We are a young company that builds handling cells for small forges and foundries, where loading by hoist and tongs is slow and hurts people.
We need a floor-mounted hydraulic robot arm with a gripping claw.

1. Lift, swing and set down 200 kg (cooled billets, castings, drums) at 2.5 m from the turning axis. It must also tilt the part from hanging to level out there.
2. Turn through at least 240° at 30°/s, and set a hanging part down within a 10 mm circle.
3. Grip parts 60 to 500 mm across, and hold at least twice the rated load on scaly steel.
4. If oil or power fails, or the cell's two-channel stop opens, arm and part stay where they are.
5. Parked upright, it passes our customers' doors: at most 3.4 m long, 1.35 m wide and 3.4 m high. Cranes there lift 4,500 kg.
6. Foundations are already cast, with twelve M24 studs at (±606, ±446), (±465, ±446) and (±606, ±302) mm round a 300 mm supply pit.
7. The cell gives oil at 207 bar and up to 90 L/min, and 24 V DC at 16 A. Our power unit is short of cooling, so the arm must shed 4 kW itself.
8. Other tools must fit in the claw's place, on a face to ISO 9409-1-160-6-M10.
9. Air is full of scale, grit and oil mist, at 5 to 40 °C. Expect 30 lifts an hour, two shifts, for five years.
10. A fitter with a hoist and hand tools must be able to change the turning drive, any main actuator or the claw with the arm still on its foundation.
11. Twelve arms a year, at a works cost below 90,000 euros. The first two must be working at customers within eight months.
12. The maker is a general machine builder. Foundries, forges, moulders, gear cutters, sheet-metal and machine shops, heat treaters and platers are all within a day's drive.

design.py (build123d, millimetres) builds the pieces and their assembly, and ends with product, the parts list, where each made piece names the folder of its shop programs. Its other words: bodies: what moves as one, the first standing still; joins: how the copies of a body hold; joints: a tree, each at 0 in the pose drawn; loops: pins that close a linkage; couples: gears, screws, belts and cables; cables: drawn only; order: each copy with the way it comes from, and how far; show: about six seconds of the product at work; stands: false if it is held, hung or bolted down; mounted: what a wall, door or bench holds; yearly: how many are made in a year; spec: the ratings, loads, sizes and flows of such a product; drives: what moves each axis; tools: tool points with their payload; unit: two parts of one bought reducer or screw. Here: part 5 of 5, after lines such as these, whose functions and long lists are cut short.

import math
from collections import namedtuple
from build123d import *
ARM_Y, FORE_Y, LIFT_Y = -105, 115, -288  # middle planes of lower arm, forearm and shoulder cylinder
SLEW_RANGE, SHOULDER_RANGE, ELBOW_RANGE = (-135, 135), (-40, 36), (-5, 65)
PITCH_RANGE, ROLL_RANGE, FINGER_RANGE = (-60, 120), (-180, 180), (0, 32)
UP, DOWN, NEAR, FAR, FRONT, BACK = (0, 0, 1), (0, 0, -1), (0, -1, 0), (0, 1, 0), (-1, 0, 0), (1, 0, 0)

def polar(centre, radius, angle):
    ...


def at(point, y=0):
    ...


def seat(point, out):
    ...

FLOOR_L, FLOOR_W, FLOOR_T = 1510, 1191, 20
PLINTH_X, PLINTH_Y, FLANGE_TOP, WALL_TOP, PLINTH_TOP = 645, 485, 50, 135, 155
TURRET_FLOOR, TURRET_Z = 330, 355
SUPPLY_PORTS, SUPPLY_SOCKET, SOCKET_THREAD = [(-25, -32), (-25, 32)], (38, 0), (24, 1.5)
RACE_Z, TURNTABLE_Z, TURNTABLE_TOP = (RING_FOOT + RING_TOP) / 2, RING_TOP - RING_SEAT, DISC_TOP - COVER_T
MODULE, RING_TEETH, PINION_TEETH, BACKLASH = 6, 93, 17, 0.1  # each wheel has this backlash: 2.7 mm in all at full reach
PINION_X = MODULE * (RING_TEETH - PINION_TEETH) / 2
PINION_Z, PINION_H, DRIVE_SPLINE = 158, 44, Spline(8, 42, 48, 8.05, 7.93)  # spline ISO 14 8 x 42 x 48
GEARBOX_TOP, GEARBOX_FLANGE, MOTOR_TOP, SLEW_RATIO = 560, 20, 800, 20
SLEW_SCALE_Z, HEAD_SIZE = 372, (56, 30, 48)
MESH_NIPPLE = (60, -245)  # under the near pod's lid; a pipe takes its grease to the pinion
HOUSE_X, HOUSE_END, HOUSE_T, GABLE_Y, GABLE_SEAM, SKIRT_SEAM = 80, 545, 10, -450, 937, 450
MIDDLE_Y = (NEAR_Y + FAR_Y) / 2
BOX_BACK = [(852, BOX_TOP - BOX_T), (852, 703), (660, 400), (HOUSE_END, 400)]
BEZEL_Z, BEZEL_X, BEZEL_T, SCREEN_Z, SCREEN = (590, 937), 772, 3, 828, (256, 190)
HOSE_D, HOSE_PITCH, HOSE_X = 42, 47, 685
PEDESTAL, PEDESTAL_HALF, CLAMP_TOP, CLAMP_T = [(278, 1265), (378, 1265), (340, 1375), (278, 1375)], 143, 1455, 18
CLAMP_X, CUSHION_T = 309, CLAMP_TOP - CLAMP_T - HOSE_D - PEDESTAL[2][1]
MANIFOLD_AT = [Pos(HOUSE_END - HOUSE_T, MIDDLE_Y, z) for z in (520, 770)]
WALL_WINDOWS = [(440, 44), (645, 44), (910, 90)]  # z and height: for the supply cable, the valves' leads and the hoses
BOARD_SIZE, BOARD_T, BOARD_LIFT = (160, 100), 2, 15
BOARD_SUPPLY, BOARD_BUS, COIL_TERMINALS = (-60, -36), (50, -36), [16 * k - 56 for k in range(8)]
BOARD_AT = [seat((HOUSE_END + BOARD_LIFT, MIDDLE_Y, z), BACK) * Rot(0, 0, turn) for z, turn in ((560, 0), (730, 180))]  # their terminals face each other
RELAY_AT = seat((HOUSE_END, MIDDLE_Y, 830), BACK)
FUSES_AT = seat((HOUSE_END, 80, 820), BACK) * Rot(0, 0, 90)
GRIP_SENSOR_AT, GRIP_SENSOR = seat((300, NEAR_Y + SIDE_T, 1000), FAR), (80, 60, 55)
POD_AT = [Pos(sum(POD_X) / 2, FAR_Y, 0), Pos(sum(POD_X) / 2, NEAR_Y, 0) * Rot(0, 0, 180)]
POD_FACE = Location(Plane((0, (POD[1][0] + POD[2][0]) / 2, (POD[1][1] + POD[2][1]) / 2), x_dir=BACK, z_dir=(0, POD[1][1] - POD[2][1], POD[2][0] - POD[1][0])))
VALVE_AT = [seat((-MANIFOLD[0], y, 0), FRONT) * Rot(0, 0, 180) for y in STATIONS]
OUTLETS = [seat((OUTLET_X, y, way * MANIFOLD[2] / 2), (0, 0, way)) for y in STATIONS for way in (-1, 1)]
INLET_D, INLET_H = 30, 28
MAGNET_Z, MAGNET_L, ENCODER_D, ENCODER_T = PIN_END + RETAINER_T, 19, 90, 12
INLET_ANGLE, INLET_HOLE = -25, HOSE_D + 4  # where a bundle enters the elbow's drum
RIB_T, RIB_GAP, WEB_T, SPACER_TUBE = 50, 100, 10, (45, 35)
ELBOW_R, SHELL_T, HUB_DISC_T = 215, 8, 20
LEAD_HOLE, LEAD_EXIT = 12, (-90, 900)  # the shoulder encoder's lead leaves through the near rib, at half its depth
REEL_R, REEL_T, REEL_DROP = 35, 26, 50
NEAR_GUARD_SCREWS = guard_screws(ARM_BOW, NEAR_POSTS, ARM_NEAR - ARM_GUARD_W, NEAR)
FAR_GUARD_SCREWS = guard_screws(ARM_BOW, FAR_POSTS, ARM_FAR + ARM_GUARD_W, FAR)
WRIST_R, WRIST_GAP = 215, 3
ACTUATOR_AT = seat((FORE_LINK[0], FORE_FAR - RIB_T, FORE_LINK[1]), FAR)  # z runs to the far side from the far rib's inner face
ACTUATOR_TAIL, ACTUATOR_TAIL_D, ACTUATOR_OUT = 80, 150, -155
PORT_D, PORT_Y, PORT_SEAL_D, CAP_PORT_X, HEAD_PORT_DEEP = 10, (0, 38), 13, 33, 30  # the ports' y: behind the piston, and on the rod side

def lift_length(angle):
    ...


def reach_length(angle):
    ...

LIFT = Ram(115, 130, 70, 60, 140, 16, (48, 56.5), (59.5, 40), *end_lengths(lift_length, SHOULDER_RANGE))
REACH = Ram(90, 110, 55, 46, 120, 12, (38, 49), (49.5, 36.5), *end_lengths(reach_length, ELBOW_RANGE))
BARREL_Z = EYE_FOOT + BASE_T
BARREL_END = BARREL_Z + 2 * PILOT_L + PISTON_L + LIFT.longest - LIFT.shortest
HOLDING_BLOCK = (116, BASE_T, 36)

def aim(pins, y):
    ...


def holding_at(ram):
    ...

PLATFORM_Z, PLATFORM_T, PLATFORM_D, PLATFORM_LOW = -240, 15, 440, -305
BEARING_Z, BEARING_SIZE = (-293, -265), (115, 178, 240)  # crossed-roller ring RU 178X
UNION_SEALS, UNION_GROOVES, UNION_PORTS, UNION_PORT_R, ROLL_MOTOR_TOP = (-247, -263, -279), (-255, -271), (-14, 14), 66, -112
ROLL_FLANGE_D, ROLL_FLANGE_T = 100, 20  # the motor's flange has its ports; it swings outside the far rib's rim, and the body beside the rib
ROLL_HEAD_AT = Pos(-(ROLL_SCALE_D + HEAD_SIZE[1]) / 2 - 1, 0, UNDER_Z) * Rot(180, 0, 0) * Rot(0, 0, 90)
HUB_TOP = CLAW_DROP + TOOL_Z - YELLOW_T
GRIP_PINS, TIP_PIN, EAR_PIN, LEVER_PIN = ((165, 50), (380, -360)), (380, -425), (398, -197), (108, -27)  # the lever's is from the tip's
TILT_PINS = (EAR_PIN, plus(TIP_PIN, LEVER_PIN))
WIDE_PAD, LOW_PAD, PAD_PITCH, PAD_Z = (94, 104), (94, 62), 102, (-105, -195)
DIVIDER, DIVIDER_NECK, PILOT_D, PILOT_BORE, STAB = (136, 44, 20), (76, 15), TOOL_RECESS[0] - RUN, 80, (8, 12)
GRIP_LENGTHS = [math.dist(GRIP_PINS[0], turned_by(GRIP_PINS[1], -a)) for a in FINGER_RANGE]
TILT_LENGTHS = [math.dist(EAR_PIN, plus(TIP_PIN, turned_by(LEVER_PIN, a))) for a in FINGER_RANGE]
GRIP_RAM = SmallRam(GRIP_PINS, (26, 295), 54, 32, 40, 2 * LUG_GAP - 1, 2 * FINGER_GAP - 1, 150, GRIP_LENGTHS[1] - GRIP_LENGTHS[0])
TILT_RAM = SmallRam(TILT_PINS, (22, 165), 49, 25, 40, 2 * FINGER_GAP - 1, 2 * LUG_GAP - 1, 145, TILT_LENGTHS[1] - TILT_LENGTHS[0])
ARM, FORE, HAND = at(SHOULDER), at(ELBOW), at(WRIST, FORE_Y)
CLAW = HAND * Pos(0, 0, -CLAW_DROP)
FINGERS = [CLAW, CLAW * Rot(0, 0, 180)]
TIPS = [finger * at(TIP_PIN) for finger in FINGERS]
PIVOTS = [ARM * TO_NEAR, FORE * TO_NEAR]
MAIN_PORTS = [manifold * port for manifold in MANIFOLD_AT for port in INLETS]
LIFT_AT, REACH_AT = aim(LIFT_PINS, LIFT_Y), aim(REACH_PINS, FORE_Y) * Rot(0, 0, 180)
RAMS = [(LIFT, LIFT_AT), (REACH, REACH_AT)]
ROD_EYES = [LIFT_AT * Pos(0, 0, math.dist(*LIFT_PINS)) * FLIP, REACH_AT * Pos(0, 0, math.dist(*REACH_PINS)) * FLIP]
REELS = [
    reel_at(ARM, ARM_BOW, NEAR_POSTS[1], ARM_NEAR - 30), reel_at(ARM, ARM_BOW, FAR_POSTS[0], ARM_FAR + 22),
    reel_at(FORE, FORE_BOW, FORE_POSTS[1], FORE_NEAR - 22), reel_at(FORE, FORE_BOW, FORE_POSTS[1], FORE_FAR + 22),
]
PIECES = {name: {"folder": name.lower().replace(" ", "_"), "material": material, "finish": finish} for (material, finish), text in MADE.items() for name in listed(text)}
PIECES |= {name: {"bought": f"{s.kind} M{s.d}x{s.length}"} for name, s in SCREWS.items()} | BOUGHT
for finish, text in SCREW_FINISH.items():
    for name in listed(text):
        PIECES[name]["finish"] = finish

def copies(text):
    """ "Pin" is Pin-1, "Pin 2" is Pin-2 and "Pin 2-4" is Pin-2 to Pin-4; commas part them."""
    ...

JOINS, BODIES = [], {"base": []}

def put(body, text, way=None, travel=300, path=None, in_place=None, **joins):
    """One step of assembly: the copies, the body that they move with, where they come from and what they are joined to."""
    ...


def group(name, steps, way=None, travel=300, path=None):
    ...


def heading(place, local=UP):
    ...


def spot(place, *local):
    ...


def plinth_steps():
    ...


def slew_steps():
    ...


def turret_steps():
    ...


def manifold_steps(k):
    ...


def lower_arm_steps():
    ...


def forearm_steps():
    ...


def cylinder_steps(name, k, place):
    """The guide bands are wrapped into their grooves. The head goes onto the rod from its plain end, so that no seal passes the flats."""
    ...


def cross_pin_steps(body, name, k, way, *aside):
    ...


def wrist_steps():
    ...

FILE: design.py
def finger_steps(k):
    f, t, place = f"finger {k}", f"tip {k}", FINGERS[k - 1]
    near, far, out, inward, pair = heading(place, NEAR), heading(place, FAR), heading(place, BACK), heading(place, FRONT), f"{2 * k - 1}-{2 * k}"
    tip = [
        put(t, f"Pad carrier {k}"), put(t, f"Tip lever {pair}", out, weld=f"Pad carrier {k}"), put(t, f"Tip plate {pair}", out, weld=f"Pad carrier {k}"),
        put(t, f"Wide pad {3 * k - 2}-{3 * k}, Low pad {k}", inward), put(t, f"Pad screw {8 * k - 7}-{8 * k}", inward),
    ]
    return [
        put(f, f"Long finger plate {k}"), put(f, f"Knuckle {k}", far, weld=f"Long finger plate {k}"), put(f, f"Finger block {k}, Finger back {k}", near, weld=f"Long finger plate {k}"),
        put(f, f"Knuckle plate {k}", near, weld=f"Long finger plate {k}, Knuckle {k}, Finger block {k}"),
        put(f, f"Short finger plate {k}", near, weld=f"Finger block {k}, Finger back {k}"), put(f, f"Knuckle bush {k}", far, press=f"Knuckle {k}"),
        put(f, f"Tip bush {k}", far, press=f"Long finger plate {k}, Short finger plate {k}"), *group(t, tip, DOWN), put(t, f"Tip pin {k}", near), put(t, f"Pin clip {8 + k}", inward, 40),
        put(f"tilt cylinder {k}, tilt rod {k}", f"Tilt cylinder {k}, Tilt rod {k}", out), put(f, f"Ram pin {2 * k}", near), put(f, f"Pin clip {4 + 2 * k}", inward, 40),
        put(t, f"Lug pin {2 + k}", near), put(t, f"Pin clip {2 + k}", inward, 30),
    ]


def claw_steps(k):
    place = FINGERS[k - 1]
    near, inward, along = heading(place, NEAR), heading(place, FRONT), heading(place * aim(GRIP_PINS, 0))
    return [
        put(f"grip cylinder {k}, grip rod {k}", f"Grip cylinder {k}, Grip rod {k}", along), put("roll", f"Lug pin {k}", near), put("roll", f"Pin clip {k}", inward, 30),
        *group(f"finger {k}", finger_steps(k), along, 700), put(f"finger {k}", f"Ram pin {2 * k - 1}", near), put(f"finger {k}", f"Pin clip {3 + 2 * k}", inward, 40),
    ]


def guard_steps(body, skirt_name, top, screws, way):
    return [*group(f"{skirt_name.lower()} guard", [put(body, skirt_name), put(body, top, tuple(-v for v in way), weld=skirt_name)], way, 400), put(body, f"Guard screw {screws}", way)]


T, A, F = "turret", "lower arm", "forearm"
BOX = [
    put(T, "Box back"), put(T, "Near box side", NEAR, weld="Box back"), put(T, "Far box side", FAR, weld="Box back"), put(T, "Box top", UP, weld="Box back, Near box side, Far box side"),
    put(T, "Slot trim 2", UP, glue="Box top"),
]
ORDER = [
    put("base", "Stud 1-12"), put("base", "Floor plate", UP), *group("plinth", plinth_steps(), UP), *group("turret", turret_steps(), UP), *slew_steps(),
    *[put("base", f"{name} {a}, {name} {b}", path=[[0, 0, 70], [0, way * 400, 0]]) for name in ("Stud washer", "Stud nut") for a, b, way in (("1-3", "7-9", 1), ("4-6", "10-12", -1))],
    put("base", "Slew scale", path=[[0, 0, 50], [0, -85, 0], [-40, 0, 0], [0, 0, 900]], glue="Centre post"), put(T, "Read head 1", UP, 900), put(T, "Head screw 1-2", UP, 900),
    put(T, "Deck", UP, 800), put(T, "Deck screw 1-4", UP), put(T, "Front vent", FRONT, 100), put(T, "Vent screw 5-8", FRONT, 100),
    put(T, "Grip sensor", path=[[0, 20, 0], [0, 0, 400]]), put(T, "Sensor screw 1-2", path=[[0, 80, 0], [0, 0, 400]]),
    *group("main valves", manifold_steps(1), UP, 900), put(T, "Manifold screw 1-2", BACK), *group("wrist valves", manifold_steps(2), UP, 700), put(T, "Manifold screw 3-4", BACK),
    put(T, "Oil cooler", FAR), put(T, "Cooler screw 1-4", FAR), put(T, "Side vent", FAR), put(T, "Vent screw 1-4", FAR),
    put(T, "Gable cover 1", NEAR), put(T, "Gable screw 1-5", NEAR), put(T, "Gable cover 2", FAR), put(T, "Gable screw 6-10", FAR),
    put(T, "Shoulder pin", FAR, 500), put(T, "Flange screw 1-4", FAR), put(T, "Cone cap", FAR), put(T, "Cone screw", FAR), put(T, "Shoulder seal ring", NEAR, 500),
    *group(A, lower_arm_steps(), NEAR, 900), put(T, "Shoulder retainer", NEAR), put(T, "Retainer screw 1-6", NEAR),
    put(T, "Encoder magnet 1", NEAR), put(A, "Shoulder cap", NEAR), put(A, "Shoulder cap screw, Shoulder rim screw 1-2", NEAR), put(A, "Encoder 1", NEAR), put(A, "Encoder screw 1-2", NEAR),
    *group("shoulder cylinder", cylinder_steps("Shoulder", 1, LIFT_AT), path=[[60, 0, 0], [0, 0, 225], [0, -600, 0]]), *cross_pin_steps(T, "House", 1, heading(LIFT_AT, BACK)), *cross_pin_steps(A, "Beak", 2, UP, [45, 0, 0]),
    *group("elbow cylinder", cylinder_steps("Elbow", 2, REACH_AT), UP, 600), *cross_pin_steps(A, "Bracket", 3, heading(REACH_AT, FRONT)),
    put(F, "Elbow seal ring", FAR), *group(F, forearm_steps(), UP, 900), put(F, "Elbow pin", FAR, 500), put(F, "Flange screw 5-8", FAR), *cross_pin_steps(F, "Forearm", 4, UP),
    put(F, "Dome cap", FAR), put(F, "Dome bolt 1-3", FAR), put(F, "Elbow retainer", NEAR), put(F, "Retainer screw 7-12", NEAR), put(F, "Encoder magnet 2", NEAR),
    *group("cross cap", [put(A, "Cross cap"), put(A, "Encoder 2", FAR), put(A, "Encoder screw 3-4", FAR), put(A, "Cross", NEAR), put(A, "Cross screw 1-2", NEAR)], NEAR), put(A, "Cross cap screw 1-3", NEAR),
    *group("wrist", wrist_steps(), NEAR, 600), put("wrist", "Output bolt 1-12", NEAR), put("wrist", "Lug cap", NEAR), put("wrist", "Lug cap screw", NEAR),
    put(T, "Board spacer 1-10", BACK), put(T, "Driver board 1-2", BACK), put(T, "Board screw 1-10", BACK), put(T, "Safety relay, Fuse block", BACK), put(T, "Relay screw 1-4", BACK),
    *group("rear box", BOX, BACK, 400), put(T, "Box screw 1-2", NEAR), put(T, "Box screw 3-4", FAR),
    *group("bezel", [put(T, "Bezel"), put(T, "Bezel cheek 1", NEAR, weld="Bezel"), put(T, "Bezel cheek 2", FAR, weld="Bezel")], BACK), put(T, "Screen", BACK), put(T, "Screen screw 1-4", BACK),
    *group("roof", [put(T, "Roof"), put(T, "Pedestal", UP), put(T, "Pedestal screw 1-2", DOWN)], UP), put(T, "Roof strap 1-2", UP), put(T, "Roof screw 1-4", UP),
    put(T, "Hose cushion", UP, glue="Pedestal"), put(T, "Bridge clamp", UP), put(T, "Clamp screw 1-2", UP),
    *[step for k, pod in enumerate(POD_AT) for step in (put(T, f"Pod lid {k + 1}", heading(pod * POD_FACE), 60), put(T, f"Pod screw {4 * k + 1}-{4 * k + 4}", heading(pod * POD_FACE), 60))],
    *guard_steps(A, "Near skirt", "Near guard", "1-3", NEAR), *guard_steps(A, "Far skirt", "Far guard", "4-6", FAR),
    *guard_steps(F, "Near forearm skirt", "Forearm guard 1", "7-9", NEAR), *guard_steps(F, "Far forearm skirt", "Forearm guard 2", "10-12", FAR),
]


def hinge(name, on, moves, point, axis, limits=None):
    return {"name": name, "type": "hinge", "on": on, "moves": moves, "at": point, "axis": list(axis), **({"range": list(limits)} if limits else {})}


def ram_joints(name, rod_name, on, place, lengths, drawn):
    """A cylinder swings on its rear pin, and its rod slides in it."""
    return [
        hinge(f"{name} swing", on, name, spot(place), heading(place, FAR)),
        {"name": f"{name} stroke", "type": "slide", "on": name, "moves": rod_name, "at": spot(place, 0, 0, drawn / 2), "axis": list(heading(place)), "range": [round(v - drawn, 2) for v in sorted(lengths)]},
    ]


JOINTS = [
    hinge("slew", "base", T, [0, 0, RACE_Z], UP, SLEW_RANGE),
    hinge("slew pinion", T, "pinion", [PINION_X, 0, 300], UP),
    hinge("slew rotor", T, "slew rotor", [PINION_X, 0, GEARBOX_TOP], UP),
    hinge("shoulder", T, A, spot(ARM, 0, -75, 0), NEAR, SHOULDER_RANGE),
    hinge("elbow", A, F, spot(FORE, 0, -75, 0), FAR, ELBOW_RANGE),
    hinge("wrist pitch", F, "wrist", spot(HAND), FAR, PITCH_RANGE) | {"after": {"elbow": 45}},  # with the elbow folded, the claw would reach the lower arm
    hinge("wrist roll", "wrist", "roll", spot(HAND, 0, 0, sum(BEARING_Z) / 2), UP, ROLL_RANGE),
    *ram_joints("shoulder cylinder", "shoulder rod", T, LIFT_AT, map(lift_length, SHOULDER_RANGE), lift_length(0)),
    *ram_joints("elbow cylinder", "elbow rod", A, REACH_AT, map(reach_length, ELBOW_RANGE), reach_length(0)),
]
LOOPS = [{"between": ["shoulder rod", A], "at": spot(ROD_EYES[0]), "axis": list(FAR)}, {"between": ["elbow rod", F], "at": spot(ROD_EYES[1]), "axis": list(FAR)}]
# Torques are at 207 bar, less the friction of seals and bearings: rated on the shortest lever of the range, peak on the longest.
DRIVES = [
    {"joint": "slew", "by": ["Slew motor-1", "Slew rotor-1"], "rated": 8000, "peak": 11000, "speed": 30, "brake": True},
    {"joint": "shoulder", "by": ["Shoulder barrel-1", "Shoulder piston-1"], "rated": 27000, "peak": 72000, "speed": 15, "brake": True},
    {"joint": "elbow", "by": ["Elbow barrel-1", "Elbow piston-1"], "rated": 20000, "peak": 44000, "speed": 20, "brake": True},
    {"joint": "wrist pitch", "by": ["Pitch actuator-1", "Pitch shaft-1"], "rated": 3600, "peak": 4000, "speed": 45, "brake": True},
    {"joint": "wrist roll", "by": ["Roll motor-1", "Roll shaft-1"], "rated": 400, "peak": 500, "speed": 90, "brake": True},
]
# One valve works the whole claw. The flow divider gives each finger half of its oil, whatever their loads, so they close on the roll axis within 5 mm.
#   What a grip cylinder pushes out of its rod side draws that finger's tilt cylinder in, which keeps the pads parallel within a degree.
#   The grip sensor counts the oil from the open stop and reads its pressure: that gives the controller the opening and the force.
#   The pads press with 6.3 to 8.3 kN each; their points bite with a friction of 0.4 or more, and hold 5 kN, 2.5 times the rated load.
for k, (finger, tip) in enumerate(zip(FINGERS, TIPS), 1):
    JOINTS += [
        hinge(f"finger {k}", "roll", f"finger {k}", spot(finger, 0, 25, 0), heading(finger, FAR), FINGER_RANGE),
        hinge(f"tip {k}", f"finger {k}", f"tip {k}", spot(tip), heading(finger, NEAR), FINGER_RANGE),
        *ram_joints(f"grip cylinder {k}", f"grip rod {k}", "roll", finger * aim(GRIP_PINS, 0), GRIP_LENGTHS, GRIP_LENGTHS[0]),
        *ram_joints(f"tilt cylinder {k}", f"tilt rod {k}", f"finger {k}", finger * aim(TILT_PINS, 0), TILT_LENGTHS, TILT_LENGTHS[0]),
    ]
    LOOPS += [
        {"between": [f"grip rod {k}", f"finger {k}"], "at": spot(finger * at(GRIP_PINS[1])), "axis": list(FAR)},
        {"between": [f"tilt rod {k}", f"tip {k}"], "at": spot(tip * at(LEVER_PIN)), "axis": list(FAR)},
    ]
    DRIVES += [
        {"joint": f"finger {k}", "by": [f"Grip cylinder-{k}", f"Grip rod-{k}"], "rated": 4000, "peak": 4200, "speed": 16, "brake": True},
        {"joint": f"tip {k}", "by": [f"Tilt cylinder-{k}", f"Tilt rod-{k}"], "rated": 2200, "peak": 2700, "speed": 16, "brake": True},
    ]


def cable(d, finish, stops):
    return {"d": d, "finish": finish, "through": [[body, [round(v, 1) for v in point], [round(v, 3) for v in way.normalized()]] for body, point, way in stops]}


def draped(*legs):
    """A sleeved bundle that hangs freely through legs of (body, point, point, ...)."""
    bodies, points = zip(*[(body, Vector(point)) for body, *points in legs for point in points])
    chords = [(b - a).normalized() for a, b in zip(points, points[1:])]
    return cable(HOSE_D, "black rubber", zip(bodies, points, [a + b for a, b in zip(chords[:1] + chords, chords + chords[-1:])]))


def laid(d, body, *corners, place=Pos(), finish="black rubber", end=None):
    """A hose or lead that runs straight from corner to corner, bent on a little over three diameters; end is the body of its last stretch."""
    points = [Vector(spot(place, *corner)) for corner in corners]
    chords = [(b - a).normalized() for a, b in zip(points, points[1:])]
    stops = [(body, points[0], chords[0])]
    for corner, a, b in zip(points[1:], chords, chords[1:]):
        leg = 3.1 * d * math.tan(math.radians(a.get_angle(b)) / 2)
        stops += [(body, corner - a * leg, a), (body, corner + b * leg, b)]
    return cable(d, finish, stops[:-1] + [(end or body, *stop[1:]) for stop in (stops[-1], (body, points[-1], chords[-1]))])


HOSE_Y = [MIDDLE_Y + k * HOSE_PITCH for k in range(-2, 3)]
BUNDLE_X, BUNDLE_Z, GAP_Z, LANE_X = HOUSE_END + 10, WALL_WINDOWS[2][0], WALL_WINDOWS[1][0], 355
MAIN_LINE_D, LINE_D, LEAD_D = 16, 11, 5  # hoses of 10 and 6 bore
ELBOW_INLET = PIVOTS[1] * Rot(0, 0, INLET_ANGLE) * seat((ELBOW_R, 0, -ARM_Y), BACK)


def arch(k):
    """From the rear wall up through the box, over the roof and under the bridge clamp."""
    side_view = [(BUNDLE_X, BUNDLE_Z), (BUNDLE_X + 10, BUNDLE_Z + 1), (650, 950), (HOSE_X, 1030), (660, 1205), (550, 1352), (400, 1412), (CLAMP_X, CLAMP_TOP - CLAMP_T - HOSE_D / 2)]
    return (T, *[(x, HOSE_Y[k], z) for x, z in side_view])


def to_port(start, manifold, station, top):
    """A working line from start, a list of corners, to a port fitting over or under a manifold."""
    x, y, z = spot(MANIFOLD_AT[manifold] * OUTLETS[2 * station + top], 0, 0, 20)
    level = BUNDLE_Z if manifold and top else GAP_Z if manifold or top else 390
    return laid(LINE_D if manifold or station == 1 else MAIN_LINE_D, T, *start, *([] if level == BUNDLE_Z else [(LANE_X, y, level)]), (x, y, level), (x, y, z))


def from_bundle(k, manifold, station):
    y = HOSE_Y[k]
    lane = lambda way: [(BUNDLE_X, y + 9 * way, BUNDLE_Z), (LANE_X, y + 9 * way, BUNDLE_Z)]
    return [to_port(lane(-1), manifold, station, 0), to_port(lane(1)[:2 - manifold], manifold, station, 1)]


def tail(k, out=0):
    return spot(MAIN_PORTS[k], INLET_D + out, 0, INLET_H / 2)


def coil_lead(manifold, station, way):
    """From a terminal on a driver board, through the rear wall, to the plug of one coil."""
    x, y, z = spot(MANIFOLD_AT[manifold] * VALVE_AT[station], 0, 0, 72)
    y_board, z_board, y_lane = MIDDLE_Y + COIL_TERMINALS[2 * station + (way > 0)], BOARD_AT[manifold].position.Z + (50, -50)[manifold], y + 6 * way
    return laid(LEAD_D, T, (BOARD_X, y_board, z_board), (BOARD_X, y_board, GAP_Z), (x - 25, y_lane, GAP_Z), (x - 25, y_lane, z + 68 * way), (x, y_lane, z + 68 * way))


def claw_lines(k, way):
    """From the flow divider to one finger's grip cylinder; on to its tilt cylinder go the opening line and the oil of the grip's rod side."""
    low = HUB_TOP - DIVIDER[2] / 2
    grip, tilt = aim(GRIP_PINS, 0), aim(TILT_PINS, 0)
    feed = [(DIVIDER[0] / 2, 14 * way, low), (110, 14 * way, low), spot(grip, 40, 5 * way, 45), spot(grip, GRIP_RAM.depth / 2, 5 * way, 50)]
    link = [spot(grip, -GRIP_RAM.depth / 2, 8 * way, 235), spot(grip, -45, 8 * way, 245), spot(tilt, TILT_RAM.depth / 2 + 14, 8 * way, 45), spot(tilt, TILT_RAM.depth / 2, 8 * way, 55)]
    return [laid(5, "roll", *feed, place=FINGERS[k - 1], end=f"grip cylinder {k}"), laid(5, f"grip cylinder {k}", *link, place=FINGERS[k - 1], end=f"tilt cylinder {k}")]


# Oil comes at 207 bar and up to 90 L/min from a power unit outside, up through the centre post to both manifolds. It goes back through the cooler,
#   which sheds 5 kW; the power unit's own cooler takes the rest.
#   Lower manifold: slew motor, its brake, shoulder cylinder, elbow cylinder. Upper manifold: wrist pitch, wrist roll, claw, and the valve that vents the supply.
# One rail of 24 V and 16 A comes by the supply socket to the fuse block; with it come the earth, the field bus and the two channels of the cell's stop buttons and gates.
#   Fuse of 3 A: the safety relay, the screen with the motion controller (0.9 A), and from the controller five encoders (0.1 A each), the pressure sensor and the grip sensor.
#   Fuse of 4 A: the cooler's fan (2.5 A).
#   Two fuses of 5 A, each through a contact of the safety relay: the driver boards. Each has eight outputs of 0.8 A, one for each coil; a valve uses one coil at a time.
#   With the contacts open, the valves centre, the supply is vented, the slew and roll brakes close, and the holding valves keep the other axes and the load. The robot works inside a fence.
# The five bundles hold, from the near side: the shoulder's lines; the leads of the shoulder and elbow encoders; the lines of roll motor and claw with the
#   roll encoder's lead; the elbow's lines; the lines of the pitch actuator with its encoder's lead.
#   They are fast in the bridge clamp and strapped to the top standoff of each lower guard. Elsewhere they hang on the reels' cords and pull out from under
#   the guards, which gives them their slack for all ranges; here each of their points goes with the nearest link
BOARD_X, SCREEN_BACK, RELAY_Z = HOUSE_END + BOARD_LIFT + 7, BOX_BACK[0][0] + BEZEL_T - 50, RELAY_AT.position.Z
HUNG_AT = [(-452, -292, 2005), (-665, 50, 1355), (-600, -45, 2840), (-600, 275, 2840)]
STRAPPED_AT = [(-150, -320, 2240), (-450, 100, 1910)]
CABLES = [
    draped(arch(0), (T, (215, -108, 1395), (110, -150, 1360), (70, -240, 1328), (160, -290, 1315), (270, -290, 1318)), ("shoulder cylinder", (322, -288, 1286), spot(LIFT_AT * holding_at(LIFT), 0, 0, HOLDING_BLOCK[2]))),
    draped(arch(1), (T, (150, -75, 1385), (-130, -190, 1380)), (A, (-330, -275, 1480), (-475, -290, 1665), (-530, -290, 1840), (-380, -295, 2085), (-150, -305, 2230), (10, -305, 2200), (125, -295, 2070),
           (240, -260, 1950), (380, -240, 1925), (540, -190, 2010), (635, -135, 2150), *[spot(ELBOW_INLET, 0, 0, out) for out in (85, 20, -30)])),
    draped(arch(2), (T, (150, -28, 1380), (-120, -185, 1335)), (A, (-340, -315, 1450), (-490, -335, 1650), (-540, -338, 1840), (-390, -340, 2085), (-170, -345, 2255), (-55, -345, 2345), (40, -325, 2440)),
           (F, (70, -210, 2555), (0, -85, 2655), (-170, -50, 2760), (-480, -45, 2835), (-720, -45, 2815), (-840, -35, 2700), (-875, -25, 2520), (-960, -20, 2295), (-1145, 45, 2075)),
           ("wrist", spot(HAND, 290, 0, -258), spot(HAND, 175, 0, -261))),
    draped(arch(3), (T, (190, 45, 1385), (45, 60, 1315), (-165, 75, 1165), (-345, 85, 1125)), (A, (-560, 60, 1190), (-665, 50, 1355), (-660, 50, 1600), (-545, 60, 1830), (-385, 95, 1985), (-240, 112, 2110)),
           ("elbow cylinder", spot(REACH_AT * holding_at(REACH), 0, 0, 85), spot(REACH_AT * holding_at(REACH), 0, 0, HOLDING_BLOCK[2]))),
    draped(arch(4), (T, (190, 90, 1385), (45, 108, 1325), (-165, 122, 1150), (-345, 132, 1095)), (A, (-560, 110, 1170), (-660, 100, 1355), (-650, 105, 1600), (-510, 112, 1830), (-335, 140, 1995), (-190, 240, 2205)),
           (F, (-110, 280, 2460), (-170, 275, 2690), (-420, 275, 2815), (-720, 275, 2830), (-930, 280, 2745), (-995, 290, 2515), (-1040, 290, 2320), (-1210, 225, 2230),
            *[spot(FORE * ACTUATOR_AT, x, 0, RIB_T / 2) for x in (280, WRIST_R, ACTUATOR_TAIL_D / 2)])),

    *[laid(3, body, spot(reel, REEL_DROP + REEL_R, 0, REEL_T / 2), end) for body, reel, end in zip((A, A, F, F), REELS, HUNG_AT)],
    *[laid(5, A, spot(ARM * post, 0, 0, -90), end) for post, end in zip((NEAR_GUARD_SCREWS.seats[2], FAR_GUARD_SCREWS.seats[2]), STRAPPED_AT)],

    # Inside: supply and return, the links between the manifolds, and the working lines.
    laid(24, "base", (*SUPPLY_PORTS[0], FLOOR_T + 16), (-12, -16, WALL_TOP), (-12, -16, 495), (200, -120, 500), tail(0, 90), tail(0), end=T),
    laid(24, "base", (*SUPPLY_PORTS[1], FLOOR_T + 16), (-12, 16, WALL_TOP), (-12, 16, 430), (-12, 112, 520), (-12, 112, 640), end=T),
    laid(18, T, tail(5), tail(5, 140), (240, -125, 850), (190, 105, 850), (41, 105, 850)),
    laid(18, T, tail(2), tail(2, 110), tail(6, 110), tail(6)),
    laid(18, T, tail(3), tail(3, 140), tail(7, 140), tail(7)),
    laid(LINE_D, T, (BUNDLE_X, HOSE_Y[2], BUNDLE_Z + 10), (320, HOSE_Y[2], BUNDLE_Z + 10), tail(1, 150), tail(1)),  # the wrist's drain
    *[to_port([(PINION_X + 60, 15 * way, MOTOR_TOP - 85), (LANE_X, 15 * way, MOTOR_TOP - 85)], 0, 0, top) for top, way in enumerate((-1, 1))],
    to_port([(PINION_X + 50, 0, GEARBOX_TOP + 50), (LANE_X, 0, GEARBOX_TOP + 50)], 0, 1, 0),
    *from_bundle(0, 0, 2), *from_bundle(3, 0, 3), *from_bundle(4, 1, 3), *from_bundle(2, 1, 2), from_bundle(2, 1, 1)[1],
    laid(LINE_D, T, (BUNDLE_X, HOSE_Y[2] - 9, BUNDLE_Z), (440, HOSE_Y[2] - 9, BUNDLE_Z), *[spot(GRIP_SENSOR_AT, x, 0, 30) for x in (110, GRIP_SENSOR[0] / 2)]),  # closes the claw, through the grip sensor
    to_port([*[spot(GRIP_SENSOR_AT, x, 0, 30) for x in (-GRIP_SENSOR[0] / 2, -100)], (200, -40, 950), (LANE_X, -40, 950)], 1, 1, 0),
    laid(6, T, (*MESH_NIPPLE, TURRET_FLOOR), (*MESH_NIPPLE, 285), (PINION_X - 10, -48, 260), (PINION_X - 10, -48, PINION_Z + PINION_H + 6), finish="zinc steel"),  # grease
    *[laid(6, "wrist", (175, a, -261), (160, a, -256), (135, a, -228), (*polar((0, 0), UNION_PORT_R + 20, a), -226), (*polar((0, 0), UNION_PORT_R, a), PLATFORM_Z), place=HAND, finish="zinc steel") for a in UNION_PORTS],
    *[laid(8, "wrist", (175, y, -261), (160, y, -256), (135, y, -228), (80, y, -231), (ROLL_FLANGE_D / 2, y, -231), place=HAND) for y in (-5, 5)],
    laid(6, "wrist", (175, 0, -254), (160, 0, -249), (135, 0, -220), (80, 0, -224), (ROLL_FLANGE_D / 2, 0, -224), place=HAND),  # the roll motor's drain
    *[line for k in (1, 2) for way in (-1, 1) for line in claw_lines(k, way)],

    # The wiring
    laid(12, "base", (*SUPPLY_SOCKET, FLOOR_T + 34), (22, 0, WALL_TOP), (22, 0, 450), (200, -120, 440), (400, -125, 440), (660, -112, 440), (690, 80, 805), spot(FUSES_AT, -15, 0, 60), end=T),

    laid(10, T, spot(FUSES_AT, 5, 0, 60), spot(FUSES_AT, 5, 0, 125), (HOUSE_END + 125, 10, RELAY_Z + 5), (HOUSE_END + 85, 10, RELAY_Z + 5)),
    laid(8, T, (HOUSE_END + 85, 25, RELAY_Z), (SCREEN_BACK, 25, RELAY_Z)),
    *[laid(8, T, (HOUSE_END + 85, y, RELAY_Z - 10), (665, y, RELAY_Z - 10), spot(board, *BOARD_SUPPLY, 105), spot(board, *BOARD_SUPPLY, 13)) for y, board in zip((-20, 0), BOARD_AT)],
    *[laid(LEAD_D, T, (SCREEN_BACK, y, 770), (720, y, 770), spot(board, *BOARD_BUS, 120), spot(board, *BOARD_BUS, 13)) for y, board in zip((40, -60), BOARD_AT)],
    *[coil_lead(manifold, station, way) for manifold in (0, 1) for station in range(4) for way in (-1, 1)],
    laid(LEAD_D, T, spot(FUSES_AT, 18, 0, 60), spot(FUSES_AT, 18, 0, 100), (645, 60, 878), (330, 60, 878), (150, 135, 878), (41, 135, 878)),  # the fan
    laid(LEAD_D, T, (SCREEN_BACK, -70, 885), (600, -75, 940), (420, -75, 940), spot(GRIP_SENSOR_AT, 0, 0, 110), spot(GRIP_SENSOR_AT, 0, 0, GRIP_SENSOR[2])),
    laid(LEAD_D, T, (SCREEN_BACK, -90, 870), (600, -120, 878), (496, -120, 878), (496, -188, 850), (496, -188, 793), spot(MAIN_PORTS[4], 0, 0, 40)),
    laid(LEAD_D, T, (SCREEN_BACK, -100, 780), (690, -110, 760), (640, -110, 428), (300, -130, 420), (60, -115, 375), (0, -115, 375), (0, -91, 375)),  # the slew encoder
    *[laid(8, T, (SCREEN_BACK, HOSE_Y[k], 880), (720, HOSE_Y[k], 875), (500, HOSE_Y[k] - 12, 875), (490, HOSE_Y[k] - 40, BUNDLE_Z + 20), (BUNDLE_X, HOSE_Y[k], BUNDLE_Z + 10)) for k in (1, 2, 4)],
    laid(4, A, (0, 32, 187), (0, 32, 174), (0, 143, 174), (0, 143, 105), (*polar((0, 0), 210, 100), 84), (*polar((0, 0), 400, 100), 84), (-120, 700, 105), (*LEAD_EXIT, 105), (*LEAD_EXIT, 235), (110, 935, 270), place=PIVOTS[0]),
    laid(4, A, (0, ENCODER_D / 2, 193), (0, 80, 180), (0, 112, 174), (0, 112, 105), (85, 85, 105), (130, 30, 105), (*polar((0, 0), 150, -25), 105), (*polar((0, 0), 185, -25), 105), place=PIVOTS[1]),
    laid(4, F, (ENCODER_D / 2, 0, ACTUATOR_TAIL + 6), (90, 0, ACTUATOR_TAIL + 6), (95, 0, 45), (ACTUATOR_TAIL_D / 2, 0, 30), place=FORE * ACTUATOR_AT),
    laid(4, "wrist", (175, -8, -266), (150, -40, -268), (100, -120, -268), (-60, -150, -268), (ROLL_HEAD_AT.position.X, -65, -268), (ROLL_HEAD_AT.position.X, -HEAD_SIZE[0] / 2, -268), place=HAND),
]
GRIP = lambda angle: {f"{part} {k}": angle for part in ("finger", "tip") for k in (1, 2)}
product = {
    "name": "Hydraulic robot arm with claw",
    "yearly": 12,
    "pieces": PIECES,
    "bodies": BODIES,
    "joins": JOINS,
    "joints": JOINTS,
    "loops": LOOPS,
    "couples": [
        {"follows": "slew pinion", "drive": "slew", "ratio": -RING_TEETH / PINION_TEETH, "between": ["Pinion-1", "Toothed ring-1"]},
        {"follows": "slew rotor", "drive": "slew pinion", "ratio": SLEW_RATIO, "between": ["Sun shaft-1", "Slew shaft-1"], "unit": True},
    ],
    "drives": DRIVES,
    "tools": [{"on": "Yellow flange-1", "at": spot(CLAW, 0, 0, TIP_PIN[1] + PAD_Z[0]), "payload_kg": 200}],
    "cables": CABLES,
    "order": ORDER,
    "show": [
        {"move": {"shoulder": 32, "elbow": 12, "wrist pitch": 20}, "seconds": 1.4},
        {"move": GRIP(22), "seconds": 0.7},
        {"move": {"shoulder": -8, "elbow": 22, "wrist pitch": -30, "slew": 60}, "seconds": 1.6},
        {"move": {"shoulder": 25, "elbow": 45, "wrist pitch": 60, "wrist roll": 180, "slew": -80}, "seconds": 2},
        {"move": GRIP(0), "seconds": 0.6},
        {"move": {"shoulder": 0, "elbow": 0, "wrist pitch": 0, "wrist roll": 0, "slew": 0}, "seconds": 1.5},
    ],
    "stands": False,
    "mounted": copies("Floor plate, Stud 1-12"),
    "spec": {
        "size": [2966, 1191, 2998], "grams": 3400000, "volts": 24,
        "loads": [{"in": name, "bar": bar} for text, bar in (("Shoulder barrel, Elbow barrel", 207), ("Shoulder retainer, Elbow retainer", 10)) for name in copies(text)],  # oil; grease that lifts the seals' lips
        "flows": [{"of": "oil", "bar": 207, "in": spot(place * holding_at(ram), y, 0, -8), "out": spot(place, *chamber), "bore": 8}
                  for ram, place in RAMS for y, chamber in zip(PORT_Y, ((CAP_PORT_X, 0, BARREL_Z + 40), (ram.rod / 2 + 8, 0, BARREL_END - 15)))],
    },
}
